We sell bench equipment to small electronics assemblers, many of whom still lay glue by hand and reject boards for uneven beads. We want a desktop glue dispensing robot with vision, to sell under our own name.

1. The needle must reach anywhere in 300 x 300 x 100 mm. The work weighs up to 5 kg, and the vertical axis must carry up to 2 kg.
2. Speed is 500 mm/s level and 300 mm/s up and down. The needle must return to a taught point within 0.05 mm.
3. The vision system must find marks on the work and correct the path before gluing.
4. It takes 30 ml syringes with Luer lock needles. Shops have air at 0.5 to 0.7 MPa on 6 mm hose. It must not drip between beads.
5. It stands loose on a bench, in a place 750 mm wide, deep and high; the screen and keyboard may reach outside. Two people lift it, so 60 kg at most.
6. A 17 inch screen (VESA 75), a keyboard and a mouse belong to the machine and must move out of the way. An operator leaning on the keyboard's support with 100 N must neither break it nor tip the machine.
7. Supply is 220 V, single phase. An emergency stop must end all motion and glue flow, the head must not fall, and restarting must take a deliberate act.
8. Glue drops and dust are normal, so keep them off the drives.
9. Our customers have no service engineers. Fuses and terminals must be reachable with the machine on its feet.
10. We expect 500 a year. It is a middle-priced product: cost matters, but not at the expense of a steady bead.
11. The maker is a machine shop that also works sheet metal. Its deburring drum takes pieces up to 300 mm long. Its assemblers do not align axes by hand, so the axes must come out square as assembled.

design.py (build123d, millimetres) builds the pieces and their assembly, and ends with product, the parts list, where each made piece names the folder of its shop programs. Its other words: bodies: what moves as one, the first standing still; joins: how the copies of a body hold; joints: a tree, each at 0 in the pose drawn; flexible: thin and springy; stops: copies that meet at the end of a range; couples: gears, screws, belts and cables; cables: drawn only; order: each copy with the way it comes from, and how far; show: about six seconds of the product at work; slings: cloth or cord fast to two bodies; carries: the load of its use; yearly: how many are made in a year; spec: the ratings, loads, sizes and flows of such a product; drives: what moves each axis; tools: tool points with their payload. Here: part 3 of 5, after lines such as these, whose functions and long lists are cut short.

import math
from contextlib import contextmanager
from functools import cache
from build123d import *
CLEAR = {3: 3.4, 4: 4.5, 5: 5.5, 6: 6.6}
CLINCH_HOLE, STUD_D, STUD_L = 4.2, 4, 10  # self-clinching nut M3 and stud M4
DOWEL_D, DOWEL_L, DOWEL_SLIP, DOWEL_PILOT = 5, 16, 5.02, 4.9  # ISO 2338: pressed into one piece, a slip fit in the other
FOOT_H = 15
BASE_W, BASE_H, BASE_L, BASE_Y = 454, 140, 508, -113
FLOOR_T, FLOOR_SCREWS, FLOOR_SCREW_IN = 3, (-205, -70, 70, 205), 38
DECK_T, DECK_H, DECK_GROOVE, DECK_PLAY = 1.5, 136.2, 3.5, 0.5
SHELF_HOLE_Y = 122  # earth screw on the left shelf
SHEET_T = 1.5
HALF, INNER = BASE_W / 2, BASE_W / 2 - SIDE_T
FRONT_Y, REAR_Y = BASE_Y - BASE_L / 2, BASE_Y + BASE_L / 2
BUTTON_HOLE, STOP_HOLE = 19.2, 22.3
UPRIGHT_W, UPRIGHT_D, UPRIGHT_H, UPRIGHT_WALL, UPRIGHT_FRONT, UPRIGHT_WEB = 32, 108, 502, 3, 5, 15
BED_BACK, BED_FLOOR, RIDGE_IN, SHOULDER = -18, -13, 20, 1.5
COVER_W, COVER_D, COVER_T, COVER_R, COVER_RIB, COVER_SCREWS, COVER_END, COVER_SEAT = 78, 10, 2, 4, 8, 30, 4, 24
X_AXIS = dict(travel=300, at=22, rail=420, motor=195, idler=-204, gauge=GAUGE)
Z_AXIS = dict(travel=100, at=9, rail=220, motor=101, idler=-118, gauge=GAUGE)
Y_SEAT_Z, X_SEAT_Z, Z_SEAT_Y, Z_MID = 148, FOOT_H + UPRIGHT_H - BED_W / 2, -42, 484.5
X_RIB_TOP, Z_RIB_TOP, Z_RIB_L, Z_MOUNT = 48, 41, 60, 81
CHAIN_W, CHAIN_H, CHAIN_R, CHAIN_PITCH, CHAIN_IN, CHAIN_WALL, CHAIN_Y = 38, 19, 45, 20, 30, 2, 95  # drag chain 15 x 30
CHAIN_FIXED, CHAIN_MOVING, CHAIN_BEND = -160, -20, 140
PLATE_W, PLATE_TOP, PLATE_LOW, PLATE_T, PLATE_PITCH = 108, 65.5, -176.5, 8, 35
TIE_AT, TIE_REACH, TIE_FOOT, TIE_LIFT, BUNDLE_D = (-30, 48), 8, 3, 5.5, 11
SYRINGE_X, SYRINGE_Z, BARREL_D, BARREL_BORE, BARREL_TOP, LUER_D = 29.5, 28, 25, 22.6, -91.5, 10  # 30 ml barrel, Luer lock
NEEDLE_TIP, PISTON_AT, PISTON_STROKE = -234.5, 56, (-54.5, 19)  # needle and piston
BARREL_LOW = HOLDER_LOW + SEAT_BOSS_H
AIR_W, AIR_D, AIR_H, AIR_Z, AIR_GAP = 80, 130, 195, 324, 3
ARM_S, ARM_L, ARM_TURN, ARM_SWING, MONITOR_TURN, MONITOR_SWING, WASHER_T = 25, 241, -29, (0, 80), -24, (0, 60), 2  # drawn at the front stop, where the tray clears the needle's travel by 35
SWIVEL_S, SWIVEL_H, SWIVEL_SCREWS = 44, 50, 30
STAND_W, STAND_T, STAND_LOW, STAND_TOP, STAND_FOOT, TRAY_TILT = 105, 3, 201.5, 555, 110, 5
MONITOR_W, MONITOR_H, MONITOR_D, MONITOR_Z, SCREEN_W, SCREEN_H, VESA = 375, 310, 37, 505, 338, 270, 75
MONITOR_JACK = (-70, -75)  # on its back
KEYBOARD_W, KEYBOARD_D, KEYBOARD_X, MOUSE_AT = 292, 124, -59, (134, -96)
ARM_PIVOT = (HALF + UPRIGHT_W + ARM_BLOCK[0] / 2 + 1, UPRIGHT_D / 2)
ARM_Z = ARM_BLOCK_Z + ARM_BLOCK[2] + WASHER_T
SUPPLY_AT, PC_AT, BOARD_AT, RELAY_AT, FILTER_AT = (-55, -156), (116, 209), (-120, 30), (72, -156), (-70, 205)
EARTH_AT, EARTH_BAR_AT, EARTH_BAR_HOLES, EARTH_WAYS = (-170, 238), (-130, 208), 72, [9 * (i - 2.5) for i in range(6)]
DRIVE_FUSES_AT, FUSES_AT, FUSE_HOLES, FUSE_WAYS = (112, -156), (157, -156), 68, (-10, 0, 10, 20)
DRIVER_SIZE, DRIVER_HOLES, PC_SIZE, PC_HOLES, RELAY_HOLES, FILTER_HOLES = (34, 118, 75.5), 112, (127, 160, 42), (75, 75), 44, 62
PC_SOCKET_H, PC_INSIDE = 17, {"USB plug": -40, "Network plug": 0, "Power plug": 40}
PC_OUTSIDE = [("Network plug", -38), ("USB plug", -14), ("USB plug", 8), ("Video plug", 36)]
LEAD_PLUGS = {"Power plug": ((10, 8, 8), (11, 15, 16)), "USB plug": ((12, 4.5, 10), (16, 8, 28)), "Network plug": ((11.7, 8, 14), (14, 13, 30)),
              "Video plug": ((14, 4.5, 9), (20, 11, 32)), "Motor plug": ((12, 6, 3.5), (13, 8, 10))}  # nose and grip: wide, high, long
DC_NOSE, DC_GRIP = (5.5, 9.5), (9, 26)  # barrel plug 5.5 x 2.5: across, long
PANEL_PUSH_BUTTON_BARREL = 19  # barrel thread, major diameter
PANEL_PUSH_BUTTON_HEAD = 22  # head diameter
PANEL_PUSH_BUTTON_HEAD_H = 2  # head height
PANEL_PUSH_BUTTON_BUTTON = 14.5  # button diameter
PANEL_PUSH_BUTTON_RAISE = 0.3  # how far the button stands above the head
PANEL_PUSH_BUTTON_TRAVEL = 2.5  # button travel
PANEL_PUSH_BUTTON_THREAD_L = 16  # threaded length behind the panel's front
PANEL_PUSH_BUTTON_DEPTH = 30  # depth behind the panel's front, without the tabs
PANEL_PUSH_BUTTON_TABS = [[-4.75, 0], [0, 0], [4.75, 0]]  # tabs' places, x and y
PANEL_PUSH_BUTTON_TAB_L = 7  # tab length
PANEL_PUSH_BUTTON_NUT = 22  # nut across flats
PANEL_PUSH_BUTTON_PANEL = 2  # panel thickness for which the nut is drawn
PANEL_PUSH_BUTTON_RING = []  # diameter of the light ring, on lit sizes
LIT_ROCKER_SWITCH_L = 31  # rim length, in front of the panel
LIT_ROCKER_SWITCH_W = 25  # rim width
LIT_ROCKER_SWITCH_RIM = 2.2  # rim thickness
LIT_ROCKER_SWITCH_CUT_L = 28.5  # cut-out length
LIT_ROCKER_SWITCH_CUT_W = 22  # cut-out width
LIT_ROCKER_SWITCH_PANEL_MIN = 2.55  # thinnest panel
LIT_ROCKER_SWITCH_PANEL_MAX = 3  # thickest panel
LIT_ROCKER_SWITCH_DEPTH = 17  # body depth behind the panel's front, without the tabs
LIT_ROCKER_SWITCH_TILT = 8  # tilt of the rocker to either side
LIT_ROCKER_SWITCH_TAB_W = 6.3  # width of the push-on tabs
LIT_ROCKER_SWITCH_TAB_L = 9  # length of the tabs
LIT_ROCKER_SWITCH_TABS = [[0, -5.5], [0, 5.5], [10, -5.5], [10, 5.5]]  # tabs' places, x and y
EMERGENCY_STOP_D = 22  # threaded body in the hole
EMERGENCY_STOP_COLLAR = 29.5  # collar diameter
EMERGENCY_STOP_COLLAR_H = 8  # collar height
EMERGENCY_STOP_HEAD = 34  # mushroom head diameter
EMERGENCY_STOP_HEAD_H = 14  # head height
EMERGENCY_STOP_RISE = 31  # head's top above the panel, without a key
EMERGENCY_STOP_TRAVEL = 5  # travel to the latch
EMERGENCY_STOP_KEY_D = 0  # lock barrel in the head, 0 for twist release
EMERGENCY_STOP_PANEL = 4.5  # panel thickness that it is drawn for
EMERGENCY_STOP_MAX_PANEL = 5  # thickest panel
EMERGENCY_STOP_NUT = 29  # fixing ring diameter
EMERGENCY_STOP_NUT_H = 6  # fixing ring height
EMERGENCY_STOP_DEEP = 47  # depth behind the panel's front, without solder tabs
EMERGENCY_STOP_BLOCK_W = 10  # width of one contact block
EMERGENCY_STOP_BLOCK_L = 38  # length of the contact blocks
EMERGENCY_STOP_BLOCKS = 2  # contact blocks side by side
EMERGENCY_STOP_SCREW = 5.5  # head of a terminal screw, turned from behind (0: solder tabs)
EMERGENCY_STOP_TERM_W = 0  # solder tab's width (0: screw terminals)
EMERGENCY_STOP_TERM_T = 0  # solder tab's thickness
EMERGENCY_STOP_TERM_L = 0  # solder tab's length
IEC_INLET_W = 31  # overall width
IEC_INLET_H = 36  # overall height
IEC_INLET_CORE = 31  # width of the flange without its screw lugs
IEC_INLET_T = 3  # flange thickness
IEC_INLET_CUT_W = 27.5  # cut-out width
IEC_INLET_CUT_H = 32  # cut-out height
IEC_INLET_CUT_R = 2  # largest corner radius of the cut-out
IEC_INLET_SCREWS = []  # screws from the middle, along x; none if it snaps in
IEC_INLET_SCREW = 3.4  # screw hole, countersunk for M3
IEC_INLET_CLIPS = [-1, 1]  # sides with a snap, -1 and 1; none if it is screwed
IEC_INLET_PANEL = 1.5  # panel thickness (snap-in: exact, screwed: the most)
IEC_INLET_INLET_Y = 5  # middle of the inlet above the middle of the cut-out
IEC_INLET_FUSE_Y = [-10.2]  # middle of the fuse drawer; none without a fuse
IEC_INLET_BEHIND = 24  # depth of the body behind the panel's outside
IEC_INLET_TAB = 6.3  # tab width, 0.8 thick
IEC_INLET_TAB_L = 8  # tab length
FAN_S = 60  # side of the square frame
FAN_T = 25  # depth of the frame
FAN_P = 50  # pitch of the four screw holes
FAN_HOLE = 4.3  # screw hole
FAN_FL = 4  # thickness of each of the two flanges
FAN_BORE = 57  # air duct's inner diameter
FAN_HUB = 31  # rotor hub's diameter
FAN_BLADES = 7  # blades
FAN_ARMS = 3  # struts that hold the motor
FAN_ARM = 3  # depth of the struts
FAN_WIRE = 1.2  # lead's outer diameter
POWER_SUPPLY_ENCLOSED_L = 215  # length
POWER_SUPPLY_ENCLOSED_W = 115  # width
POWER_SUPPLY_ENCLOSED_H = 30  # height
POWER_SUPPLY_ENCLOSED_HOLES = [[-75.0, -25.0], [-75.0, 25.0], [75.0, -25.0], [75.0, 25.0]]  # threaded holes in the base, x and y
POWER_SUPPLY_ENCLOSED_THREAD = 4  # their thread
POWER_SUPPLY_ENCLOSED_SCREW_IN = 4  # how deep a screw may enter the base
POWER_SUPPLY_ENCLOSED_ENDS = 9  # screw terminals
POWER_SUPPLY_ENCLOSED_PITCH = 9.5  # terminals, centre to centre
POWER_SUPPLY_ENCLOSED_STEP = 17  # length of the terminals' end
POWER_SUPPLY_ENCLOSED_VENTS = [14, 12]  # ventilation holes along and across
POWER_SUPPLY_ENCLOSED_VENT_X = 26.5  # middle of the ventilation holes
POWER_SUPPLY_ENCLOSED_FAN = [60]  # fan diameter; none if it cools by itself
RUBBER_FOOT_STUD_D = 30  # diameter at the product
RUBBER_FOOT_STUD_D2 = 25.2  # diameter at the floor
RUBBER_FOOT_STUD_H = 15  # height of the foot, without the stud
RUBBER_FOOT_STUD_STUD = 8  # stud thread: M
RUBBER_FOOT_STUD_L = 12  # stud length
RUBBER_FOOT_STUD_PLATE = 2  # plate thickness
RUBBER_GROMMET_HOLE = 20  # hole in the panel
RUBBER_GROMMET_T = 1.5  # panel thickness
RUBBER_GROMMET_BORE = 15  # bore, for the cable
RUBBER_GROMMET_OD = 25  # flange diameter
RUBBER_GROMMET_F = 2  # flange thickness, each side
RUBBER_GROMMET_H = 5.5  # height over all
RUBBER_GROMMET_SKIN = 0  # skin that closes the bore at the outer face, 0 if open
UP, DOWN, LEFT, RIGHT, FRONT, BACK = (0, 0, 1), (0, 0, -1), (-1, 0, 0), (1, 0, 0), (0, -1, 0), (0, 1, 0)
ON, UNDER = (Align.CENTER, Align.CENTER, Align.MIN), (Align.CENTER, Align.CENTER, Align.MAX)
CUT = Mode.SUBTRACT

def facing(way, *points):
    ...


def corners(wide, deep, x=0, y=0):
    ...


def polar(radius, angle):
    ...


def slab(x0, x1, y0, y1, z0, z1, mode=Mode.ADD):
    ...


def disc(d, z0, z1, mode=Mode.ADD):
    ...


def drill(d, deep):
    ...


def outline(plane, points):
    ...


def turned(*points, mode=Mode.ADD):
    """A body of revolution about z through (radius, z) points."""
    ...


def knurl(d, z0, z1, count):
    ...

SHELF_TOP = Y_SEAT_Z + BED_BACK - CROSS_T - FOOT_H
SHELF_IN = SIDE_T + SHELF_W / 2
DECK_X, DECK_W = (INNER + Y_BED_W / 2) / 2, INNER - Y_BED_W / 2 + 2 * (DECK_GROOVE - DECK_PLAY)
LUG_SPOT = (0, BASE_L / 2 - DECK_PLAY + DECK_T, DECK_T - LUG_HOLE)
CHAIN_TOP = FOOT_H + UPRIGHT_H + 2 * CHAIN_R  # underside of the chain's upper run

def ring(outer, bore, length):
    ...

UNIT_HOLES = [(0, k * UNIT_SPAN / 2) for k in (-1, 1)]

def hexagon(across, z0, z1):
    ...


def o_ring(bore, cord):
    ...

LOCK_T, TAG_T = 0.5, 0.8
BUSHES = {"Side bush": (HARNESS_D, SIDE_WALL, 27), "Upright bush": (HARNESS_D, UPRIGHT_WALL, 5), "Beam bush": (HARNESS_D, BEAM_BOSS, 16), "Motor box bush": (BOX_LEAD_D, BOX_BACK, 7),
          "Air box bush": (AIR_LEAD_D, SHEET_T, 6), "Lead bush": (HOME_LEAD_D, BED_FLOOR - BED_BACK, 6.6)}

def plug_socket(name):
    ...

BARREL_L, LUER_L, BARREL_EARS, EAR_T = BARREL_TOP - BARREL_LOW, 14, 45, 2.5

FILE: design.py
def make_barrel():
    r, bore = BARREL_D / 2, BARREL_BORE / 2
    with BuildPart() as barrel:
        with BuildSketch(Plane.XY.offset(BARREL_L)):
            Ellipse(BARREL_EARS / 2, r + 1.5)
            Circle(bore, mode=CUT)
        extrude(amount=-EAR_T)
        turned((r, BARREL_L), (r, 4), (9.5, 0), (LUER_D / 2, 0), (LUER_D / 2, -LUER_L), (4, -LUER_L), (4, -6), (2.1, -6), (1.9, -LUER_L), (1, -LUER_L), (1, 1.5), (bore, 5.5), (bore, BARREL_L))
        for every, start in ((1, -50), (5, -70)):  # a tick each ml, and a long one each 5 ml
            with BuildSketch(Plane((0, 0, 0), x_dir=(*polar(1, start), 0), z_dir=(*polar(1, start - 90), 0))) as ticks:
                with Locations(*[(r, 4 + 1000 * ml / (math.pi * bore ** 2)) for ml in range(every, 31, every)]):
                    Rectangle(0.4, 0.4)
            revolve(ticks.sketch, Axis.Z, 30, mode=CUT)
    return barrel.part


def make_piston():
    r = BARREL_BORE / 2
    with BuildPart() as piston:
        turned((0, 0), (r, 4), (r, 14), (r - 1, 14), (r - 1, 5), (0, 1.5))
    return piston.part


def make_adapter():
    """On the barrel's flange at z = 0; its hooks turn in under the ears."""
    with BuildPart() as adapter:
        with BuildSketch():
            Ellipse(30, 14)
            Rectangle(56, 28, mode=Mode.INTERSECT)
        extrude(amount=4.5)
        for z, long, wide in ((4.5, 27, 13), (7.5, 21, 10.5), (9.5, 8, 6)):  # domed top
            with BuildSketch(Plane.XY.offset(z)):
                Ellipse(long, wide)
        loft()
        extrude(outline(Plane.XZ, [(-26, 4.5), (26, 4.5), (26, 6.5), (0, 11.5), (-26, 6.5)]), amount=1.5, both=True)
        for k in (-1, 1):
            slab(k * 23.5, k * 27.5, -5, 5, -EAR_T - 4, 0)
            slab(k * 17, k * 27.5, -5, 5, -EAR_T - 4, -EAR_T)
            for y in (-4, 0, 4):  # finger ribs
                slab(k * 27, k * 29, y - 0.75, y + 0.75, -EAR_T - 4, 4)
        turned((0, -13), (11.1, -13), (11.1, -9), (9.3, -9), (9.3, -6), (11.1, -6), (11.1, 0.5), (5, 0.5), (5, 14), (3.5, 14), (3.5, 16), (5.5, 16), (5.5, 23), (3.8, 24), (3.8, 26), (0, 26))
        disc(2.5, -13, 26, CUT)
        disc(4.1, 14, 26, CUT)
    return adapter.part


def make_adapter_ring():  # a cord of 2.4 in a gap of 2 is squeezed 17%
    return o_ring(BARREL_BORE - 4.4, 2.4)


NEEDLE_HUB = 24


def make_needle_hub():
    with BuildPart() as hub:
        turned((2.1, -6), (4, -6), (4, -LUER_L), (3.2, -LUER_L), (3, -19), (1.5, -NEEDLE_HUB - 2), (0.6, -NEEDLE_HUB - 2), (0.6, -20), (1.9, -16), (1.9, -LUER_L))
    return hub.part


def make_needle():
    with BuildPart() as needle:
        disc(1.2, NEEDLE_TIP - BARREL_LOW, -21)
        disc(0.8, NEEDLE_TIP - BARREL_LOW, -21, CUT)
    return needle.part


THUMB_L = 12


def make_thumb_screw():
    with BuildPart() as screw:
        disc(9, 0, 6)
        knurl(9, 0, 6, 18)
        disc(3, -THUMB_L, 0)
        disc(5, -3, 0)
        with Locations((0, 0, 6)), PolarLocations(0, 2, 0, 180):
            Box(5, 1, 2, align=UNDER, mode=CUT)  # cross recess
    return screw.part


# Bought air parts; those in the box's face stand on z = 0
def push_in(way, at, tube=4):
    with Locations(*facing(way, at)):
        disc(tube + 5, -1, 9)
        disc(tube + 3.5, 9, 11)
        disc(tube + 0.1, 0, 11, CUT)


def make_gauge():
    with BuildPart() as gauge:
        turned((0, -22), (20, -22), (20, 0), (22, 0), (22, 5.5), (20, 8), (18.5, 8), (18, 4), (19, 4), (19, 3), (0.8, 3), (0.8, -3), (0, -3))
        push_in(DOWN, (0, 0, -22))
    return gauge.part


def make_gauge_dial():
    with BuildPart() as dial:
        disc(38, 3, 4)
        disc(2, 3, 4, CUT)
        with PolarLocations(15.5, 21, -45, 283.5):
            slab(-1.6, 1.6, -0.25, 0.25, 3.7, 4, CUT)
    return dial.part


def make_gauge_pointer():
    with BuildPart() as pointer:
        disc(1.5, -2.9, 5)
        disc(4, 4.3, 5.5)
        extrude(outline(Plane.XY.offset(4.7), [polar(15, 225), polar(5, 33), polar(5, 57)]), amount=0.5, dir=UP)
    return pointer.part


def make_gauge_nut():
    return ring(47, 40, 5)


def make_regulator():
    with BuildPart() as body:
        slab(-20, 20, -20, 20, -38, -SHEET_T)
        chamfer(body.edges().filter_by(Axis.Z), 5)
        disc(30, -SHEET_T, 8)
        disc(12, 8, 20)
        push_in(DOWN, (-9, 5, -38), 6)  # inlet
        push_in(DOWN, (-9, -7, -38))  # branch of the inlet, at line pressure
        push_in(DOWN, (9, 0, -38))  # outlet
        push_in(BACK, (10, 20, -28))  # gauge port of the outlet
    return body.part


def make_regulator_knob():
    with BuildPart() as knob:
        disc(28, 8, 29)
        fillet(knob.edges().group_by(Axis.Z)[-1], 2.5)
        knurl(28, 13, 29, 20)
        disc(12.1, 8, 20.1, CUT)
    return knob.part


def make_regulator_nut():
    with BuildPart() as nut:
        add(ring(37, 30, 7))
        knurl(37, 0, 7, 16)
    return nut.part


def make_throttle():
    with BuildPart() as body:
        slab(-8, 8, -8, 8, -22, -SHEET_T)
        disc(12, -SHEET_T, 5)
        disc(5, 5, 14)
        push_in(LEFT, (-8, 0, -14))
        push_in(DOWN, (0, 0, -22))
    return body.part


def make_throttle_knob():
    with BuildPart() as knob:
        disc(11.8, 8, 18)
        knurl(11.8, 8, 18, 16)
        disc(5.1, 8, 14.1, CUT)
    return knob.part


def make_panel_nut():
    with BuildPart() as nut:
        hexagon(14, 0, 3)
        disc(12, 0, 3, CUT)
    return nut.part


def make_air_inlet():
    """A brass bulkhead elbow."""
    with BuildPart() as inlet:
        hexagon(17, 0, 4)
        disc(12, -8, 0)
        slab(-6, 6, -6, 6, 4, 16)
        push_in(DOWN, (0, 0, -7), 6)
        push_in(BACK, (0, 6, 10), 6)
        disc(4, -8, 12, CUT)
        with Locations(*facing(BACK, (0, 6, 10))):
            drill(3, 6)
    return inlet.part


AIR_UNIT_T, AIR_UNIT_THREAD = 18, 7.5


def air_unit_body(high):
    slab(-11, 11, -high / 2, high / 2, 0, AIR_UNIT_T)
    with Locations(*facing(DOWN, *[(x, y, 0) for x, y in UNIT_HOLES])):
        drill(3, AIR_UNIT_THREAD)


def make_valve():
    with BuildPart() as valve:
        air_unit_body(40)
        slab(-11, 11, 20, 46, 0, 22)  # coil
        push_in(UP, (0, 0, AIR_UNIT_T))
        push_in(LEFT, (-11, -8, 9))
        push_in(FRONT, (0, -20, 9))
    return valve.part


def make_ejector():
    with BuildPart() as ejector:
        air_unit_body(40)
        push_in(BACK, (0, 20, 9))
        push_in(UP, (0, 0, AIR_UNIT_T))
        with Locations(*facing(FRONT, (0, -20, 9))):
            disc(12, 0, 20)  # silencer
    return ejector.part


# Bought electrics
GUARD_T, UNIT_H = 2, 28


def make_stop_guard():
    """A cup with a horn at each side."""
    with BuildPart() as guard:
        for wall, z, mode in ((0, 0, Mode.ADD), (GUARD_T, GUARD_T, CUT)):
            for wide, high, level in ((26, 23, z), (32, 25, 32)):
                with BuildSketch(Plane.XY.offset(level)):
                    Ellipse(wide - wall, high - wall)
            loft(mode=mode)
        with BuildSketch(Plane.XZ):
            with Locations((0, 43)):
                Circle(31.5)
        extrude(amount=30, both=True, mode=CUT)
        disc(STOP_HOLE, 0, GUARD_T, CUT)
    return guard.part


def make_driver():
    """It stands on its narrow side, with its terminals up."""
    (wide, long, high), foot = DRIVER_SIZE, 3
    with BuildPart() as driver:
        slab(-wide / 2, wide / 2, -long / 2, long / 2, 0, foot)
        slab(-wide / 2, wide / 2, 9 - long / 2, long / 2 - 9, foot, high - 9)
        with GridLocations(0, 11, 1, 8):
            slab(wide / 2 - 7, wide / 2, -3, 3, foot, high, CUT)  # fins
        for k in (-1, 1):  # plug-in terminals: power and motor in front, signals behind
            slab(-7, 7, k * 6, k * 40, high - 9, high + 3)
            with Locations((0, k * DRIVER_HOLES / 2, foot)):
                drill(CLEAR[4], foot)
    return driver.part


def pc_socket(x, end):
    """In the computer's front face (-1) or its rear face (1), which looks out of the machine."""
    return Plane((x, end * PC_SIZE[1] / 2, PC_SOCKET_H), x_dir=RIGHT, z_dir=(0, end, 0)).location


def make_computer():
    wide, long, high = PC_SIZE
    with BuildPart() as pc:
        Box(wide, long, high, align=ON)
        fillet(pc.edges().filter_by(Axis.Z), 4)
        with GridLocations(8, 0, 15, 1):
            slab(-2, 2, -long / 2, long / 2 - 2, high - 9, high, CUT)
        for end, sockets in ((-1, PC_INSIDE.items()), (1, PC_OUTSIDE)):
            for name, x in sockets:
                with Locations(pc_socket(x, end)):
                    plug_socket(name)
        with Locations(*facing(DOWN, *[(x, y, 0) for x, y in corners(*PC_HOLES)])):
            drill(4, 7)
    return pc.part


def make_plug(name):
    """The socket's mouth lies on z = 0."""
    nose, grip = LEAD_PLUGS[name]
    with BuildPart() as plug:
        Box(*grip, align=ON)
        fillet(plug.edges().filter_by(Axis.Z), 2)
        Box(*nose, align=UNDER)
    return plug.part


def make_dc_plug():
    with BuildPart() as plug:
        turned((1.25, -DC_NOSE[1]), (DC_NOSE[0] / 2, -DC_NOSE[1]), (DC_NOSE[0] / 2, 0), (DC_GRIP[0] / 2, 0), (DC_GRIP[0] / 2, 16), (2.5, DC_GRIP[1]), (0, DC_GRIP[1]), (0, 0), (1.25, 0))
    return plug.part


JACK_RIM, JACK_L, JACK_TAG = 2, 14, 4.5


def make_dc_socket():
    with BuildPart() as socket:
        disc(13.8, 0, JACK_RIM)
        disc(12, -JACK_L, 0)
        with GridLocations(6, 0, 2, 1):
            slab(-0.2, 0.2, -1.1, 1.1, -JACK_L - JACK_TAG, -JACK_L)
        with Locations((0, 0, JACK_RIM)):
            drill(DC_NOSE[0], DC_NOSE[1] + 0.5)
    return socket.part


def flanged_box(wide, long, high, holes):
    with BuildPart() as box:
        slab(-wide / 2, wide / 2, -long / 2, long / 2, 0, high)
        slab(-6, 6, -holes / 2 - 5, holes / 2 + 5, 0, 3)
        with GridLocations(0, holes, 1, 2):
            disc(CLEAR[4], 0, 3, CUT)
    return box.part


def push_on_tabs(spots):
    with Locations(*spots):
        slab(-3.15, 3.15, -0.4, 0.4, UNIT_H, UNIT_H + 8)


RELAY_TABS, RELAY_POWER, RELAY_HOLD, RELAY_COIL = 7, -10, 0, 10  # a pair of tabs for each contact and for the coil
FUSE_TABS, FUSE_FEED, EARTH_WAY_H = 15, -22, 6  # each way has a fused tab at +x and a return tab at -x


def make_relay():
    with BuildPart() as relay:
        add(flanged_box(28, 32, UNIT_H, RELAY_HOLES))
        push_on_tabs([(k * RELAY_TABS, y) for k in (-1, 1) for y in (RELAY_POWER, RELAY_HOLD, RELAY_COIL)])
    return relay.part


def make_fuse_block():
    with BuildPart() as block:
        add(flanged_box(40, 56, UNIT_H, FUSE_HOLES))
        push_on_tabs([(k * FUSE_TABS, y) for k in (-1, 1) for y in (FUSE_FEED, *FUSE_WAYS)])
        with Locations(*[(0, y) for y in FUSE_WAYS]):
            slab(-9.5, 9.5, -2.5, 2.5, UNIT_H, UNIT_H + 9)  # blade fuses
    return block.part


def make_earth_bar():
    with BuildPart() as bar:
        add(flanged_box(9, 56, 2 * EARTH_WAY_H, EARTH_BAR_HOLES))
        with Locations(*facing(RIGHT, *[(4.5, y, EARTH_WAY_H) for y in EARTH_WAYS])):
            drill(3.2, 9)
        with Locations(*[(0, y, 2 * EARTH_WAY_H) for y in EARTH_WAYS]):
            disc(6, 0, 3)  # a clamping screw for each wire
            slab(-3, 3, -0.5, 0.5, 2, 3, CUT)
    return bar.part


def make_mains_filter():
    return flanged_box(40, 50, UNIT_H - 6, FILTER_HOLES)


def make_filter_terminals():
    with BuildPart() as terminals:
        slab(-18, 18, -20, 20, UNIT_H - 6, UNIT_H)
        push_on_tabs(corners(20, 25))
    return terminals.part


def make_earth_tag():
    with BuildPart() as tag:
        disc(8, 0, TAG_T)
        slab(0, 14, -2.5, 2.5, 0, TAG_T)
        slab(8, 14, -2.5, 2.5, 0, 4)
        disc(4.3, 0, TAG_T, CUT)
    return tag.part


# Bought monitor, keyboard and mouse
BEZEL_D, SCREEN_RIM = 18, 3.5


def make_monitor():
    """Its VESA face lies on z = 0, the screen faces +z."""
    with BuildPart() as monitor:
        with BuildSketch(Plane.XY.offset(MONITOR_D)):
            RectangleRounded(MONITOR_W, MONITOR_H, 4)
        extrude(amount=-BEZEL_D)
        fillet(monitor.edges().group_by(Axis.Z)[-1], 1.5)
        for z, less in ((MONITOR_D - BEZEL_D, 50), (0, 90)):
            with BuildSketch(Plane.XY.offset(z)):
                RectangleRounded(MONITOR_W - less, MONITOR_H - less, 12)
        loft()
        with BuildSketch(Plane.XY.offset(MONITOR_D)):
            with Locations((0, 2)):
                Rectangle(SCREEN_W + 2 * SCREEN_RIM, SCREEN_H + 2 * SCREEN_RIM)
        extrude(amount=-5, taper=20, mode=CUT)
        slab(-98, -74, -MONITOR_H / 2 - 4, -MONITOR_H / 2 + 40, 5, MONITOR_D - BEZEL_D)  # plug of the video lead
        slab(-92, -80, -MONITOR_H / 2 - 18, -MONITOR_H / 2, 6, MONITOR_D - BEZEL_D - 1)
        with Locations(*facing(DOWN, *[(x, y, 0) for x, y in corners(VESA, VESA)])):
            drill(4, 9)
        with Locations(*facing(DOWN, (*MONITOR_JACK, 0))):
            drill(DC_NOSE[0], DC_NOSE[1] + 0.5)
    return monitor.part


def make_screen():
    with BuildPart() as screen:
        slab(-SCREEN_W / 2, SCREEN_W / 2, 2 - SCREEN_H / 2, 2 + SCREEN_H / 2, MONITOR_D - 5, MONITOR_D - 4)
    return screen.part


KEY_PITCH, KEYBOARD_LOW, KEYBOARD_HIGH = 18.5, 6, 13
KEY_ROWS = [[1.25, 1, 1.25, 1.25, 5.25, 1, 1, 1, 1, 1], [2.25] + [1] * 10 + [1.75, 1], [1.75] + [1] * 11 + [2.25], [1.5] + [1] * 12 + [1.5], [1] * 13 + [2], [1] * 15]


def make_keyboard_base():
    with BuildPart() as base:
        with BuildSketch():
            RectangleRounded(KEYBOARD_W, KEYBOARD_D, 7)
        extrude(amount=KEYBOARD_LOW)
        fillet(base.edges().group_by(Axis.Z)[0], 2)
    return base.part


def make_keyboard():
    with BuildPart() as keyboard:
        with BuildSketch(Plane.XY.offset(KEYBOARD_LOW)):
            RectangleRounded(KEYBOARD_W, KEYBOARD_D, 7)
        extrude(amount=KEYBOARD_HIGH - KEYBOARD_LOW)
        fillet(keyboard.edges().group_by(Axis.Z)[-1], 2.5)
        with BuildSketch(Plane.XY.offset(KEYBOARD_HIGH)):
            for row, keys in enumerate(KEY_ROWS):
                for i, wide in enumerate(keys):
                    with Locations(((sum(keys[:i]) + wide / 2 - 7.5) * KEY_PITCH, (row - 2.5) * KEY_PITCH)):
                        Rectangle(wide * KEY_PITCH - 3, KEY_PITCH - 3)
        extrude(amount=4)
    return keyboard.part


MOUSE_ROWS = [(0, 28, 46), (4, 30.5, 49), (9, 31, 50), (16, 29.5, 46), (22.5, 23.5, 37), (26.5, 15, 25), (28.5, 5, 9)]  # height, half width, half length


def mouse_shell(rows):
    with BuildPart() as shell:
        for z, wide, long in rows:
            with BuildSketch(Plane.XY.offset(z)):
                Ellipse(wide, long)
        loft()
    return shell.part


def make_mouse_base():
    return mouse_shell(MOUSE_ROWS[:3])


def make_mouse():
    with BuildPart() as mouse:
        add(mouse_shell(MOUSE_ROWS[2:]))
        slab(-0.3, 0.3, 4, 50, 14, 30, CUT)  # gap between its buttons
        with Locations(*facing(RIGHT, (0, 26, 19))):
            disc(16, -3, 3)  # wheel
    return mouse.part


# Units from the catalogue
def make_panel_push_button_body():
    with BuildPart() as body:
        with Locations((0, 0, PANEL_PUSH_BUTTON_HEAD_H / 2)):
            Cylinder(PANEL_PUSH_BUTTON_HEAD / 2, PANEL_PUSH_BUTTON_HEAD_H)
        chamfer(body.edges().sort_by(Axis.Z)[-1], 0.8)
        with Locations((0, 0, -PANEL_PUSH_BUTTON_THREAD_L / 2)):
            Cylinder(PANEL_PUSH_BUTTON_BARREL / 2, PANEL_PUSH_BUTTON_THREAD_L)
        with Locations((0, 0, -PANEL_PUSH_BUTTON_DEPTH / 2)):
            Cylinder(PANEL_PUSH_BUTTON_BARREL / 2 - 1, PANEL_PUSH_BUTTON_DEPTH)  # plastic switch block
        with Locations(*[(x, y, -PANEL_PUSH_BUTTON_DEPTH - PANEL_PUSH_BUTTON_TAB_L / 2) for x, y in PANEL_PUSH_BUTTON_TABS]):
            Box(0.5, 2.2 if PANEL_PUSH_BUTTON_BARREL < 14 else 2.8, PANEL_PUSH_BUTTON_TAB_L)
        with Locations(*[Location((x, y, -PANEL_PUSH_BUTTON_DEPTH - PANEL_PUSH_BUTTON_TAB_L + 2), (0, 90, 0)) for x, y in PANEL_PUSH_BUTTON_TABS]):
            Cylinder(0.6, 1, mode=Mode.SUBTRACT)
        for ring in PANEL_PUSH_BUTTON_RING:  # light ring round the button
            with Locations((0, 0, PANEL_PUSH_BUTTON_HEAD_H)):
                Cylinder(ring / 2, 0.5, mode=Mode.SUBTRACT)
        with Locations((0, 0, PANEL_PUSH_BUTTON_HEAD_H - 2.6 - PANEL_PUSH_BUTTON_TRAVEL)):
            Cylinder(PANEL_PUSH_BUTTON_BUTTON / 2 + 0.1, 9, align=(Align.CENTER, Align.CENTER, Align.MIN), mode=Mode.SUBTRACT)
    return body.part


def make_panel_push_button_button():
    with BuildPart() as button:
        with Locations((0, 0, PANEL_PUSH_BUTTON_HEAD_H - 2.5)):
            Cylinder(PANEL_PUSH_BUTTON_BUTTON / 2, 2.5 + PANEL_PUSH_BUTTON_RAISE, align=(Align.CENTER, Align.CENTER, Align.MIN))
        fillet(button.edges().sort_by(Axis.Z)[-1], 0.25)
    return button.part


def make_panel_push_button_nut():
    with BuildPart() as nut:
        with BuildSketch(Plane.XY.offset(-PANEL_PUSH_BUTTON_PANEL)):
            RegularPolygon(PANEL_PUSH_BUTTON_NUT / 2, 6, major_radius=False)
            Circle(PANEL_PUSH_BUTTON_BARREL / 2 + 0.04, mode=Mode.SUBTRACT)
        extrude(amount=-3)
    return nut.part


def make_lit_rocker_switch_housing():
    with BuildPart() as housing:
        with Locations((0, 0, LIT_ROCKER_SWITCH_RIM / 2)):
            Box(LIT_ROCKER_SWITCH_L, LIT_ROCKER_SWITCH_W, LIT_ROCKER_SWITCH_RIM)
        fillet(housing.edges().filter_by(Axis.Z), 1)
        chamfer(housing.faces().sort_by(Axis.Z)[-1].edges(), 0.5)
        with Locations((0, 0, -LIT_ROCKER_SWITCH_DEPTH / 2)):
            Box(LIT_ROCKER_SWITCH_CUT_L - 0.3, LIT_ROCKER_SWITCH_CUT_W - 0.3, LIT_ROCKER_SWITCH_DEPTH)
        with BuildSketch(Plane.XZ):  # snap wedges at both ends; their slopes take every panel thickness
            end = LIT_ROCKER_SWITCH_CUT_L / 2
            Polygon((end - 0.2, -LIT_ROCKER_SWITCH_PANEL_MIN), (end + 0.1, -LIT_ROCKER_SWITCH_PANEL_MIN), (end + 0.6, -LIT_ROCKER_SWITCH_PANEL_MAX), (end - 0.2, -LIT_ROCKER_SWITCH_DEPTH * 0.65), align=None)
            mirror(about=Plane.YZ)
        extrude(amount=LIT_ROCKER_SWITCH_CUT_W * 0.22, both=True)
        with Locations((0, 0, -2.5 - LIT_ROCKER_SWITCH_L / 10)):  # well for the rocker
            Box(LIT_ROCKER_SWITCH_CUT_L - 2.3, LIT_ROCKER_SWITCH_CUT_W - 1.7, LIT_ROCKER_SWITCH_L, align=(Align.CENTER, Align.CENTER, Align.MIN), mode=Mode.SUBTRACT)
        with Locations(Location((0, 0, LIT_ROCKER_SWITCH_RIM / 2), (90, 0, 0))):
            Cylinder(0.65, LIT_ROCKER_SWITCH_CUT_W - 0.8, mode=Mode.SUBTRACT)  # the rocker's pivots snap in here
        with Locations(*[(x, y, -LIT_ROCKER_SWITCH_DEPTH - LIT_ROCKER_SWITCH_TAB_L / 2) for x, y in LIT_ROCKER_SWITCH_TABS]):
            Box(0.8, LIT_ROCKER_SWITCH_TAB_W, LIT_ROCKER_SWITCH_TAB_L)
        with Locations(*[Location((x, y, -LIT_ROCKER_SWITCH_DEPTH - LIT_ROCKER_SWITCH_TAB_L * 0.6), (0, 90, 0)) for x, y in LIT_ROCKER_SWITCH_TABS]):
            Cylinder(LIT_ROCKER_SWITCH_TAB_W / 7, 2, mode=Mode.SUBTRACT)
    return housing.part


def make_lit_rocker_switch_rocker():
    r, slope = LIT_ROCKER_SWITCH_CUT_L / 2 - 1.3, math.tan(math.radians(LIT_ROCKER_SWITCH_TILT))
    top = LIT_ROCKER_SWITCH_RIM / 2 + 0.3  # height of the V's bottom above the pivot
    with BuildPart() as level:
        with BuildSketch(Plane.XZ):
            Circle(r)
            Polygon((0, top), (r, top + r * slope), (r, -2), (-r, -2), (-r, top + r * slope), align=None, mode=Mode.INTERSECT)
        extrude(amount=LIT_ROCKER_SWITCH_CUT_W / 2 - 1, both=True)
        with Locations(Location((0, 0, 0), (90, 0, 0))):
            Cylinder(0.6, LIT_ROCKER_SWITCH_CUT_W - 0.9)
        with BuildSketch(Plane(Location((0.55 * r, 0, top + 0.55 * r * slope), (0, -LIT_ROCKER_SWITCH_TILT, 0)))):
            Rectangle(r * 0.4, 0.6)  # I: on
        extrude(amount=-0.2, mode=Mode.SUBTRACT)
        with BuildSketch(Plane(Location((-0.55 * r, 0, top + 0.55 * r * slope), (0, LIT_ROCKER_SWITCH_TILT, 0)))):
            Circle(r * 0.2)  # O: off
            Circle(r * 0.2 - 0.5, mode=Mode.SUBTRACT)
        extrude(amount=-0.2, mode=Mode.SUBTRACT)
    with BuildPart() as rocker:
        with Locations(Location((0, 0, LIT_ROCKER_SWITCH_RIM / 2), (0, -LIT_ROCKER_SWITCH_TILT, 0))):
            add(level.part)
    return rocker.part


def make_emergency_stop_body():
    with BuildPart() as body:
        Cylinder(EMERGENCY_STOP_COLLAR / 2, EMERGENCY_STOP_COLLAR_H, align=(Align.CENTER, Align.CENTER, Align.MIN))
        fillet(body.edges().group_by(Axis.Z)[-1], 1.2)
        Cylinder(EMERGENCY_STOP_D / 2, EMERGENCY_STOP_MAX_PANEL + EMERGENCY_STOP_NUT_H + 2, rotation=(180, 0, 0), align=(Align.CENTER, Align.CENTER, Align.MIN))
        with Locations((0, 0, EMERGENCY_STOP_COLLAR_H)):
            Cylinder(0.41 * EMERGENCY_STOP_D + 0.15, 2 * EMERGENCY_STOP_TRAVEL + 2, mode=Mode.SUBTRACT)  # the head's stem slides here
    return body.part


def make_emergency_stop_head():
    with BuildPart() as head:
        with Locations((0, 0, EMERGENCY_STOP_RISE - EMERGENCY_STOP_HEAD_H / 2)):
            Cylinder(EMERGENCY_STOP_HEAD / 2, EMERGENCY_STOP_HEAD_H)
        fillet(head.edges().group_by(Axis.Z)[-1], 0.5 * EMERGENCY_STOP_HEAD_H)
        fillet(head.edges().group_by(Axis.Z)[0], 1.5)
        with Locations((0, 0, EMERGENCY_STOP_COLLAR_H - 0.8)):
            Cylinder(0.41 * EMERGENCY_STOP_D, EMERGENCY_STOP_RISE - EMERGENCY_STOP_COLLAR_H - 2, align=(Align.CENTER, Align.CENTER, Align.MIN))
        if EMERGENCY_STOP_KEY_D:
            with Locations((0, 0, EMERGENCY_STOP_RISE - 1)):
                Cylinder(EMERGENCY_STOP_KEY_D / 2, 5, align=(Align.CENTER, Align.CENTER, Align.MIN))
            with Locations((0, 0, EMERGENCY_STOP_RISE + 4)):
                Box(2, 0.55 * EMERGENCY_STOP_KEY_D, 6, mode=Mode.SUBTRACT)  # keyway
        else:
            with BuildSketch(Plane.XY.offset(EMERGENCY_STOP_RISE)):  # arrows that show the way to turn
                for a in (0, 120, 240):
                    SlotArc(CenterArc((0, 0), 0.19 * EMERGENCY_STOP_HEAD, a, 60), 0.035 * EMERGENCY_STOP_HEAD)
                    with Locations(Location((0.19 * EMERGENCY_STOP_HEAD * math.cos(math.radians(a)), 0.19 * EMERGENCY_STOP_HEAD * math.sin(math.radians(a)), 0), (0, 0, a + 30))):
                        RegularPolygon(0.07 * EMERGENCY_STOP_HEAD, 3)
            extrude(amount=-0.7, mode=Mode.SUBTRACT)
    return head.part


def make_emergency_stop_nut():
    with BuildPart() as nut:
        with Locations((0, 0, -EMERGENCY_STOP_PANEL - EMERGENCY_STOP_NUT_H / 2)):
            Cylinder(EMERGENCY_STOP_NUT / 2, EMERGENCY_STOP_NUT_H)
            with PolarLocations(EMERGENCY_STOP_NUT / 2, 12):
                Cylinder(0.05 * EMERGENCY_STOP_NUT, EMERGENCY_STOP_NUT_H, mode=Mode.SUBTRACT)
            Cylinder(EMERGENCY_STOP_D / 2, EMERGENCY_STOP_NUT_H, mode=Mode.SUBTRACT)
    return nut.part


def make_emergency_stop_contacts():
    top = -EMERGENCY_STOP_MAX_PANEL - EMERGENCY_STOP_NUT_H - 2
    with BuildPart() as contacts:
        with Locations((0, 0, top - 3)):
            Box(EMERGENCY_STOP_COLLAR, EMERGENCY_STOP_COLLAR, 6)  # coupling on the body's end
        fillet(contacts.edges().filter_by(Axis.Z), 2)
        with Locations((0, 0, (top - 6 - EMERGENCY_STOP_DEEP) / 2)):
            with GridLocations(EMERGENCY_STOP_BLOCK_W, 0, EMERGENCY_STOP_BLOCKS, 1):
                Box(EMERGENCY_STOP_BLOCK_W - 0.3, EMERGENCY_STOP_BLOCK_L, EMERGENCY_STOP_DEEP + top - 6)
        if EMERGENCY_STOP_SCREW:
            with GridLocations(EMERGENCY_STOP_BLOCK_W, EMERGENCY_STOP_BLOCK_L, EMERGENCY_STOP_BLOCKS, 2):
                with Locations((0, 0, 8 - EMERGENCY_STOP_DEEP)):
                    Box(4.5, 12, 4.5, mode=Mode.SUBTRACT)  # the wire goes in at the block's end
            with GridLocations(EMERGENCY_STOP_BLOCK_W, EMERGENCY_STOP_BLOCK_L - 10, EMERGENCY_STOP_BLOCKS, 2):
                with Locations((0, 0, -EMERGENCY_STOP_DEEP)):
                    Cylinder(EMERGENCY_STOP_SCREW / 2 + 0.5, 6, mode=Mode.SUBTRACT)
                with Locations((0, 0, 2.2 - EMERGENCY_STOP_DEEP)):
                    Cylinder(EMERGENCY_STOP_SCREW / 2, 2.4)  # terminal screw, sunk
                with Locations((0, 0, 1 - EMERGENCY_STOP_DEEP)):
                    Box(EMERGENCY_STOP_SCREW, 1, 1.6, mode=Mode.SUBTRACT)
        else:
            with Locations((0, 0, -EMERGENCY_STOP_DEEP - EMERGENCY_STOP_TERM_L / 2)):
                with GridLocations(EMERGENCY_STOP_BLOCK_W, EMERGENCY_STOP_BLOCK_L - 1.6 * EMERGENCY_STOP_TERM_W, EMERGENCY_STOP_BLOCKS, 2):
                    Box(EMERGENCY_STOP_TERM_W, EMERGENCY_STOP_TERM_T, EMERGENCY_STOP_TERM_L)
    return contacts.part


def make_iec_inlet_inlet():
    floor = IEC_INLET_T - 16.5  # the pins stand on it
    with BuildPart() as inlet:
        with BuildSketch():
            RectangleRounded(IEC_INLET_CORE, IEC_INLET_H, 2)
            for x in IEC_INLET_SCREWS:
                with Locations((x, 0)):
                    Circle(IEC_INLET_W / 2 - abs(x))
            make_hull()
        extrude(amount=IEC_INLET_T)
        with BuildSketch():
            RectangleRounded(IEC_INLET_CUT_W - 0.4, IEC_INLET_CUT_H - 0.4, IEC_INLET_CUT_R + 0.3)
        extrude(amount=-IEC_INLET_BEHIND)
        with BuildSketch(Plane.XY.offset(IEC_INLET_T)):
            with Locations((0, IEC_INLET_INLET_Y)):
                Polygon((-12.3, -8.3), (12.3, -8.3), (12.3, 3.3), (7.3, 8.3), (-7.3, 8.3), (-12.3, 3.3), align=None)
        extrude(amount=-16.5, mode=Mode.SUBTRACT)
        with Locations((-7, IEC_INLET_INLET_Y - 2, floor - 0.5), (7, IEC_INLET_INLET_Y - 2, floor - 0.5), (0, IEC_INLET_INLET_Y + 2, floor - 0.5)):
            Box(2, 4, 15.5, align=(Align.CENTER, Align.CENTER, Align.MIN))
        with Locations((-7, IEC_INLET_INLET_Y - 2, -IEC_INLET_BEHIND), (7, IEC_INLET_INLET_Y - 2, -IEC_INLET_BEHIND), (0, IEC_INLET_INLET_Y + 2, -IEC_INLET_BEHIND)):
            Box(0.8, IEC_INLET_TAB, 2 * IEC_INLET_TAB_L)
        for x in IEC_INLET_SCREWS:
            with Locations((x, 0, IEC_INLET_T)):
                CounterSinkHole(IEC_INLET_SCREW / 2, 3.2)
        for side in IEC_INLET_CLIPS:  # snaps that spring out behind the panel
            with BuildSketch(Plane.XZ):
                Polygon((side * (IEC_INLET_CUT_W / 2 - 0.5), -IEC_INLET_PANEL - 0.1), (side * (IEC_INLET_CUT_W / 2 + 1), -IEC_INLET_PANEL - 0.1), (side * (IEC_INLET_CUT_W / 2 - 0.5), -IEC_INLET_PANEL - 7), align=None)
            extrude(amount=4, both=True)
        for y in IEC_INLET_FUSE_Y:
            with BuildSketch(Plane.XY.offset(IEC_INLET_T)):
                with Locations((0, y)):
                    Rectangle(24, 8)
                    Rectangle(23, 7, mode=Mode.SUBTRACT)
                with Locations((0, y + 3)):
                    Rectangle(7, 2)  # notch to pull the drawer out
            extrude(amount=-1.5, mode=Mode.SUBTRACT)
    return inlet.part


def make_fan_frame():
    with BuildPart() as frame:
        with BuildSketch(Plane.XY, Plane.XY.offset(FAN_T - FAN_FL)):
            RectangleRounded(FAN_S, FAN_S, (FAN_S - FAN_P) * 0.42)
        extrude(amount=FAN_FL)
        with Locations((0, 0, FAN_T / 2)):
            Cylinder(FAN_S / 2 - 0.2, FAN_T)
            Cylinder(FAN_BORE / 2, FAN_T, mode=Mode.SUBTRACT)
        with Locations((0, 0, FAN_ARM / 2)):
            Cylinder(FAN_HUB / 2, FAN_ARM)  # motor's base, with the circuit board inside
        reach = (FAN_BORE + 1 - FAN_HUB) / 2 + 1
        for k in range(FAN_ARMS):
            with Locations(Location((0, 0, 0), (0, 0, 360 / FAN_ARMS * k - 90)) * Location((FAN_HUB / 2 - 1 + reach / 2, 0, FAN_ARM / 2))):
                Box(reach, 2 * FAN_WIRE + 1.4, FAN_ARM)
        with Locations(*[(x, y, FAN_T / 2) for x in (-FAN_P / 2, FAN_P / 2) for y in (-FAN_P / 2, FAN_P / 2)]):
            Cylinder(FAN_HOLE / 2, FAN_T, mode=Mode.SUBTRACT)
        with Locations((0, -FAN_HUB / 2 + 1 - FAN_S / 2, FAN_WIRE / 2)):
            Box(2 * FAN_WIRE + 0.1, FAN_S, FAN_WIRE + 0.1, mode=Mode.SUBTRACT)  # the leads' channel, out through the flange
    return frame.part


def make_fan_rotor():
    low, high = FAN_ARM + 0.4, FAN_T - 0.5
    tall, tip = high - low - 0.8, FAN_BORE / 2 - 0.012 * FAN_S - 0.1
    with BuildPart() as blade:
        for r, lean in ((FAN_HUB / 2 - 0.6, 48), (tip + 2, 28)):
            c, s = math.cos(math.radians(lean)), math.sin(math.radians(lean))
            half = tall / s / 2 * 0.94
            with BuildSketch(Plane((r, 0, (low + high) / 2), (0, c, s), (1, 0, 0))):
                with BuildLine():
                    ThreePointArc((-half, 0), (0, half * 0.14 + 0.5 + FAN_S / 150), (half, 0))
                    ThreePointArc((half, 0), (0, half * 0.14), (-half, 0))
                make_face()
        loft()
        with Locations((0, 0, (low + high) / 2)):
            Cylinder(tip, high - low, mode=Mode.INTERSECT)
    with BuildPart() as rotor:
        with Locations((0, 0, (low + high) / 2)):
            Cylinder(FAN_HUB / 2, high - low)
        fillet(rotor.edges().group_by(Axis.Z)[-1], FAN_HUB * 0.04)
        for k in range(FAN_BLADES):
            add(blade.part.rotate(Axis.Z, 360 / FAN_BLADES * k))
    return rotor.part

def make_power_supply_enclosed_supply():
    edge = POWER_SUPPLY_ENCLOSED_L / 2 - POWER_SUPPLY_ENCLOSED_STEP  # the cover ends here, the terminals begin
    side = -POWER_SUPPLY_ENCLOSED_W / 2 + 3 + POWER_SUPPLY_ENCLOSED_ENDS * POWER_SUPPLY_ENCLOSED_PITCH / 2  # middle of the terminals
    low = Align.CENTER, Align.CENTER, Align.MIN
    with BuildPart() as supply:
        with Locations((-POWER_SUPPLY_ENCLOSED_STEP / 2, 0, 0)):
            Box(POWER_SUPPLY_ENCLOSED_L - POWER_SUPPLY_ENCLOSED_STEP, POWER_SUPPLY_ENCLOSED_W, POWER_SUPPLY_ENCLOSED_H, align=low)
        Box(POWER_SUPPLY_ENCLOSED_L, POWER_SUPPLY_ENCLOSED_W, 1.5, align=low)
        with Locations((edge + POWER_SUPPLY_ENCLOSED_STEP / 2 - 1, side, 0)):
            Box(POWER_SUPPLY_ENCLOSED_STEP - 2, POWER_SUPPLY_ENCLOSED_ENDS * POWER_SUPPLY_ENCLOSED_PITCH + 1.5, POWER_SUPPLY_ENCLOSED_H - 13, align=low)
        with Locations(*[(edge + POWER_SUPPLY_ENCLOSED_STEP / 2 - 1, side + (k - POWER_SUPPLY_ENCLOSED_ENDS / 2) * POWER_SUPPLY_ENCLOSED_PITCH, 0) for k in range(POWER_SUPPLY_ENCLOSED_ENDS + 1)]):
            Box(POWER_SUPPLY_ENCLOSED_STEP - 2, 1.5, POWER_SUPPLY_ENCLOSED_H - 5, align=low)
        with Locations(*[(edge + POWER_SUPPLY_ENCLOSED_STEP / 2, side + (k + 0.5 - POWER_SUPPLY_ENCLOSED_ENDS / 2) * POWER_SUPPLY_ENCLOSED_PITCH, POWER_SUPPLY_ENCLOSED_H - 13) for k in range(POWER_SUPPLY_ENCLOSED_ENDS)]):
            Cylinder(POWER_SUPPLY_ENCLOSED_PITCH * 0.35, 2.5, align=low)  # terminal screws
        with Locations(*[(edge + POWER_SUPPLY_ENCLOSED_STEP / 2, side + (k + 0.5 - POWER_SUPPLY_ENCLOSED_ENDS / 2) * POWER_SUPPLY_ENCLOSED_PITCH, POWER_SUPPLY_ENCLOSED_H - 10.5) for k in range(POWER_SUPPLY_ENCLOSED_ENDS)]):
            Box(POWER_SUPPLY_ENCLOSED_PITCH * 0.6, 1, 1.6, mode=Mode.SUBTRACT)
        with Locations(Location((edge, POWER_SUPPLY_ENCLOSED_W / 2 - 5, POWER_SUPPLY_ENCLOSED_H / 2), (0, 90, 0))):
            Cylinder(2.5, 4, align=low)  # trims the output voltage
        with Locations((POWER_SUPPLY_ENCLOSED_VENT_X, 0, POWER_SUPPLY_ENCLOSED_H)):
            with GridLocations(8, 8, *POWER_SUPPLY_ENCLOSED_VENTS):
                Cylinder(2.5, 2, mode=Mode.SUBTRACT)
        for fan in POWER_SUPPLY_ENCLOSED_FAN:
            with BuildSketch(Plane.XY.offset(POWER_SUPPLY_ENCLOSED_H)):
                with Locations((-POWER_SUPPLY_ENCLOSED_L / 2 + fan / 2 + 8, 0)):
                    for r in (1, 0.78, 0.56):
                        Circle(r * fan / 2)
                        Circle(r * fan / 2 - 4, mode=Mode.SUBTRACT)
                    Rectangle(fan, 3, mode=Mode.SUBTRACT)
                    Rectangle(3, fan, mode=Mode.SUBTRACT)
            extrude(amount=-1, mode=Mode.SUBTRACT)
        with Locations(*[(x, y, 0) for x, y in POWER_SUPPLY_ENCLOSED_HOLES]):
            Cylinder(POWER_SUPPLY_ENCLOSED_THREAD / 2, POWER_SUPPLY_ENCLOSED_SCREW_IN, align=low, mode=Mode.SUBTRACT)
    return supply.part


def make_power_supply_enclosed_terminal_cover():
    edge = POWER_SUPPLY_ENCLOSED_L / 2 - POWER_SUPPLY_ENCLOSED_STEP
    with BuildPart() as cover:
        with Locations((edge + 0.3, -POWER_SUPPLY_ENCLOSED_W / 2 + 3 + POWER_SUPPLY_ENCLOSED_ENDS * POWER_SUPPLY_ENCLOSED_PITCH / 2, POWER_SUPPLY_ENCLOSED_H - 0.5)):
            Box(POWER_SUPPLY_ENCLOSED_STEP - 0.3, POWER_SUPPLY_ENCLOSED_ENDS * POWER_SUPPLY_ENCLOSED_PITCH + 1.5, 1.2, align=(Align.MIN, Align.CENTER, Align.MAX))
        with Locations((POWER_SUPPLY_ENCLOSED_L / 2, -POWER_SUPPLY_ENCLOSED_W / 2 + 3 + POWER_SUPPLY_ENCLOSED_ENDS * POWER_SUPPLY_ENCLOSED_PITCH / 2, POWER_SUPPLY_ENCLOSED_H - 0.5)):
            Box(1.2, POWER_SUPPLY_ENCLOSED_ENDS * POWER_SUPPLY_ENCLOSED_PITCH + 1.5, 7, align=(Align.MAX, Align.CENTER, Align.MAX))
    return cover.part


def make_rubber_foot_stud_stud():
    with BuildPart() as stud:
        with Locations((0, 0, RUBBER_FOOT_STUD_L / 2)):
            Cylinder(RUBBER_FOOT_STUD_STUD / 2, RUBBER_FOOT_STUD_L)
        chamfer(stud.edges().group_by(Axis.Z)[-1], RUBBER_FOOT_STUD_STUD * 0.1)
        with Locations((0, 0, -RUBBER_FOOT_STUD_PLATE / 2)):
            Cylinder(RUBBER_FOOT_STUD_D / 2 - 1, RUBBER_FOOT_STUD_PLATE)
    return stud.part


def make_rubber_foot_stud_foot():
    with BuildPart() as foot:
        with Locations((0, 0, -RUBBER_FOOT_STUD_H / 2)):
            Cone(RUBBER_FOOT_STUD_D2 / 2, RUBBER_FOOT_STUD_D / 2, RUBBER_FOOT_STUD_H)
        fillet(foot.edges().group_by(Axis.Z)[0], 0.06 * RUBBER_FOOT_STUD_D)
        with Locations((0, 0, -RUBBER_FOOT_STUD_PLATE / 2)):
            Cylinder(RUBBER_FOOT_STUD_D / 2 - 1, RUBBER_FOOT_STUD_PLATE, mode=Mode.SUBTRACT)  # rubber reaches round the plate's edge
    return foot.part


def make_rubber_grommet_grommet():
    with BuildPart() as grommet:
        with Locations((0, 0, RUBBER_GROMMET_F / 2), (0, 0, -RUBBER_GROMMET_T - RUBBER_GROMMET_F / 2)):
            Cylinder(RUBBER_GROMMET_OD / 2, RUBBER_GROMMET_F)
        fillet(grommet.edges(), 0.4 * RUBBER_GROMMET_F)
        with Locations((0, 0, -RUBBER_GROMMET_T / 2)):
            Cylinder(RUBBER_GROMMET_HOLE / 2, RUBBER_GROMMET_T)  # the groove that the panel sits in
        with Locations((0, 0, RUBBER_GROMMET_F - RUBBER_GROMMET_SKIN)):
            Cylinder(RUBBER_GROMMET_BORE / 2, RUBBER_GROMMET_H - RUBBER_GROMMET_SKIN, align=(Align.CENTER, Align.CENTER, Align.MAX), mode=Mode.SUBTRACT)
        rims = grommet.edges().filter_by(GeomType.CIRCLE).filter_by(lambda e: abs(e.radius - RUBBER_GROMMET_BORE / 2) < 0.01).sort_by(Axis.Z)
        fillet(rims[:1] if RUBBER_GROMMET_SKIN else rims, 0.2 * RUBBER_GROMMET_F)
    return grommet.part


# Layout: every copy with its place and body, in the order of assembly.
# Screws on the beds, carriages, pulleys, head and fan go in with medium threadlocker.
PLACES, JOINS, STEPS, SCREWS = {}, [], [[]], {}
BODIES = {"frame": []}
SCREW_KINDS = {"Cap": "ISO4762", "Button": "ISO7380", "Flat": "ISO10642", "Set": "ISO4026"}
WORLD = Location()


def frame(origin, x_dir=RIGHT, z_dir=UP):
    return Plane(origin, x_dir=x_dir, z_dir=z_dir).location


def spot(place, *point):
    return [round(v, 3) for v in (place * Pos(*point)).position]


def heading(place, way):
    return [round(v, 6) + 0 for v in (place * Pos(*way)).position - place.position]


def copy_of(name, place, body):
    PLACES.setdefault(name, []).append(place)
    BODIES.setdefault(body, []).append(f"{name}-{len(PLACES[name])}")
    return BODIES[body][-1]


def step(copies, way, travel, **more):
    STEPS[-1].append({"put": copies, **(more or ({"from": way, "travel": travel} if STEPS[-1] else {}))})
    return copies


def put(names, places, body="frame", way=UP, travel=60, **more):
    """One step: the named piece, or the parts of one unit, at each place; way is in the piece's own axes."""
    names, places = ([v] if not isinstance(v, list) else v for v in (names, places))
    return step([copy_of(name, place, body) for place in places for name in names], heading(places[0], way), travel, **more)


def screws(kind, d, length, place, points, body="frame", way=UP):
    name = f"{kind} screw M{d}x{length}"
    SCREWS[name] = f"{SCREW_KINDS[kind]} M{d}x{length}"
    return put(name, [place * at for at in facing(way, *points)], body, travel=length + 10)


def at_height(z, points):
    return [(x, y, z) for x, y in points]


@contextmanager
def group(name, way, travel=80):
    """What is built on the bench first, and then comes in as one."""
    STEPS.append([])
    yield
    steps = STEPS.pop()
    STEPS[-1].append({"group": name, "steps": steps})
    STEPS[-1].append({"put": ["@" + name], "from": list(way), "travel": travel})


def join(a, b, how):
    JOINS.append([a, b, how])


FLOOR = Pos(0, BASE_Y, FOOT_H)
SIDES = [frame((-HALF, BASE_Y, FOOT_H), RIGHT, FRONT), frame((HALF, BASE_Y, FOOT_H), LEFT, BACK)]
Y_FRAME, X_FRAME, Z_FRAME = frame((0, BASE_Y, Y_SEAT_Z), BACK), frame((0, COVER_SEAT, X_SEAT_Z), RIGHT, FRONT), frame((X_AXIS["at"], Z_SEAT_Y, Z_MID), UP, FRONT)
HEAD = frame((X_AXIS["at"], Z_SEAT_Y - Z_RIB_TOP - PLATE_T, Z_MID + Z_AXIS["at"]), RIGHT, FRONT)
AIR = Pos(-HALF - UPRIGHT_W, 0, AIR_Z)
ARM = Pos(*ARM_PIVOT, ARM_Z) * Rot(0, 0, ARM_TURN)
STATION = Pos(*spot(ARM, ARM_L, 0, 0)[:2]) * Rot(0, 0, MONITOR_TURN)
STAND = STATION * Pos(0, -SWIVEL_S / 2, STAND_LOW)
TRAY = STAND * Pos(0, -2 * STAND_T, 0) * Rot(TRAY_TILT, 0, 0) * Pos(0, 0, -STAND_T)
MONITOR = STATION * frame((0, -SWIVEL_S / 2 - STAND_T, MONITOR_Z), RIGHT, FRONT)
FASCIA, REAR = Pos(0, FRONT_Y, FOOT_H), frame((0, REAR_Y, FOOT_H), LEFT, BACK)
BEAM_TOP = FOOT_H + UPRIGHT_H
CHAIN_ENDS = [Pos(CHAIN_FIXED, CHAIN_Y, BEAM_TOP), Pos(CHAIN_MOVING, CHAIN_Y, CHAIN_TOP)]
FLOOR_TOP = FLOOR * Pos(0, 0, FLOOR_T)
SUPPLY, COMPUTER, BOARD = FLOOR_TOP * Pos(*SUPPLY_AT) * Rot(0, 0, 180), FLOOR_TOP * Pos(*PC_AT), FLOOR_TOP * Pos(*BOARD_AT) * Rot(0, 0, 90)
DECKS = [Pos(k * DECK_X, BASE_Y, FOOT_H + DECK_H) for k in (1, -1)]
DECK_EARTHS = [deck * frame(LUG_SPOT, DOWN, FRONT) for deck in DECKS]
MAIN_EARTH, FRAME_EARTH = FLOOR_TOP * frame((*EARTH_AT, 0), FRONT), Pos(SHELF_IN - HALF, SHELF_HOLE_Y, FOOT_H + SHELF_TOP)
JOINTS, COUPLES, DRIVES = [], [], []


def control(names, place, kind, axis, span, pivot=0, holds_by=None, way=UP, travel=60):
    """A bought unit on the frame, whose last part moves."""
    name = f"{names[-1].lower()} {len(PLACES.get(names[-1], [])) + 1}"
    parts = step([copy_of(part, place, name if part == names[-1] else "frame") for part in names], heading(place, way), travel)
    JOINTS.append({"name": name, "type": kind, "on": "frame", "moves": name, "at": spot(place, 0, 0, pivot), "axis": heading(place, axis), "range": span, "holds_by": holds_by or [parts[0], parts[-1]]})
    return parts[0]


def bush(name, at, way, wall, body="frame", barbs=BACK):
    join(put(name, frame(at, barbs, way), body, travel=BUSHES[name][2] + 5)[0], wall, "snap")


def press(name, places, into, way=UP, body="frame", travel=STUD_L + 5):
    for copy in put(name, places, body, way, travel):
        join(copy, into, "press")


def dowels(place, way, points, proud, into, body="frame"):
    press("Dowel", [place * at * Pos(0, 0, proud - DOWEL_L) for at in facing(way, *points)], into, body=body, travel=DOWEL_L)


def plug_in(name, socket, unit, body="frame"):
    press(name, socket, unit, body=body)


def buffers(name, length, place, way, points, body="frame"):
    """A pair of buffers on standoffs, end-on to the carriage."""
    posts = [place * at for at in facing(way, *points)]
    put(name, posts, body, travel=15)
    put("Buffer", [post * Pos(0, 0, length) for post in posts], body, travel=15)


def earth_tag(place, nut=True):
    """A toothed washer on bare metal, the earth wire's tag, and on a stud its nut."""
    for name, z in (("Lock washer", 0), ("Earth tag", LOCK_T), ("Nut M4", LOCK_T + TAG_T))[:2 + nut]:
        put(name, place * Pos(0, 0, z), travel=12)


def tie(name, place, body="frame"):
    put(name, place, body, travel=15)
    screws("Button", 4, 10, place, [(0, 0, TIE_FOOT)], body)


def motor_seat(place, axis):
    return place * Pos(axis["motor"], 0, BED_BACK)


def bed_end(place, x, way):
    return place * frame((x, 0, 0), (0, way, 0), (way, 0, 0))


def upright_at(x, y, z):
    return Pos(*spot(HEAD, x, y, z))
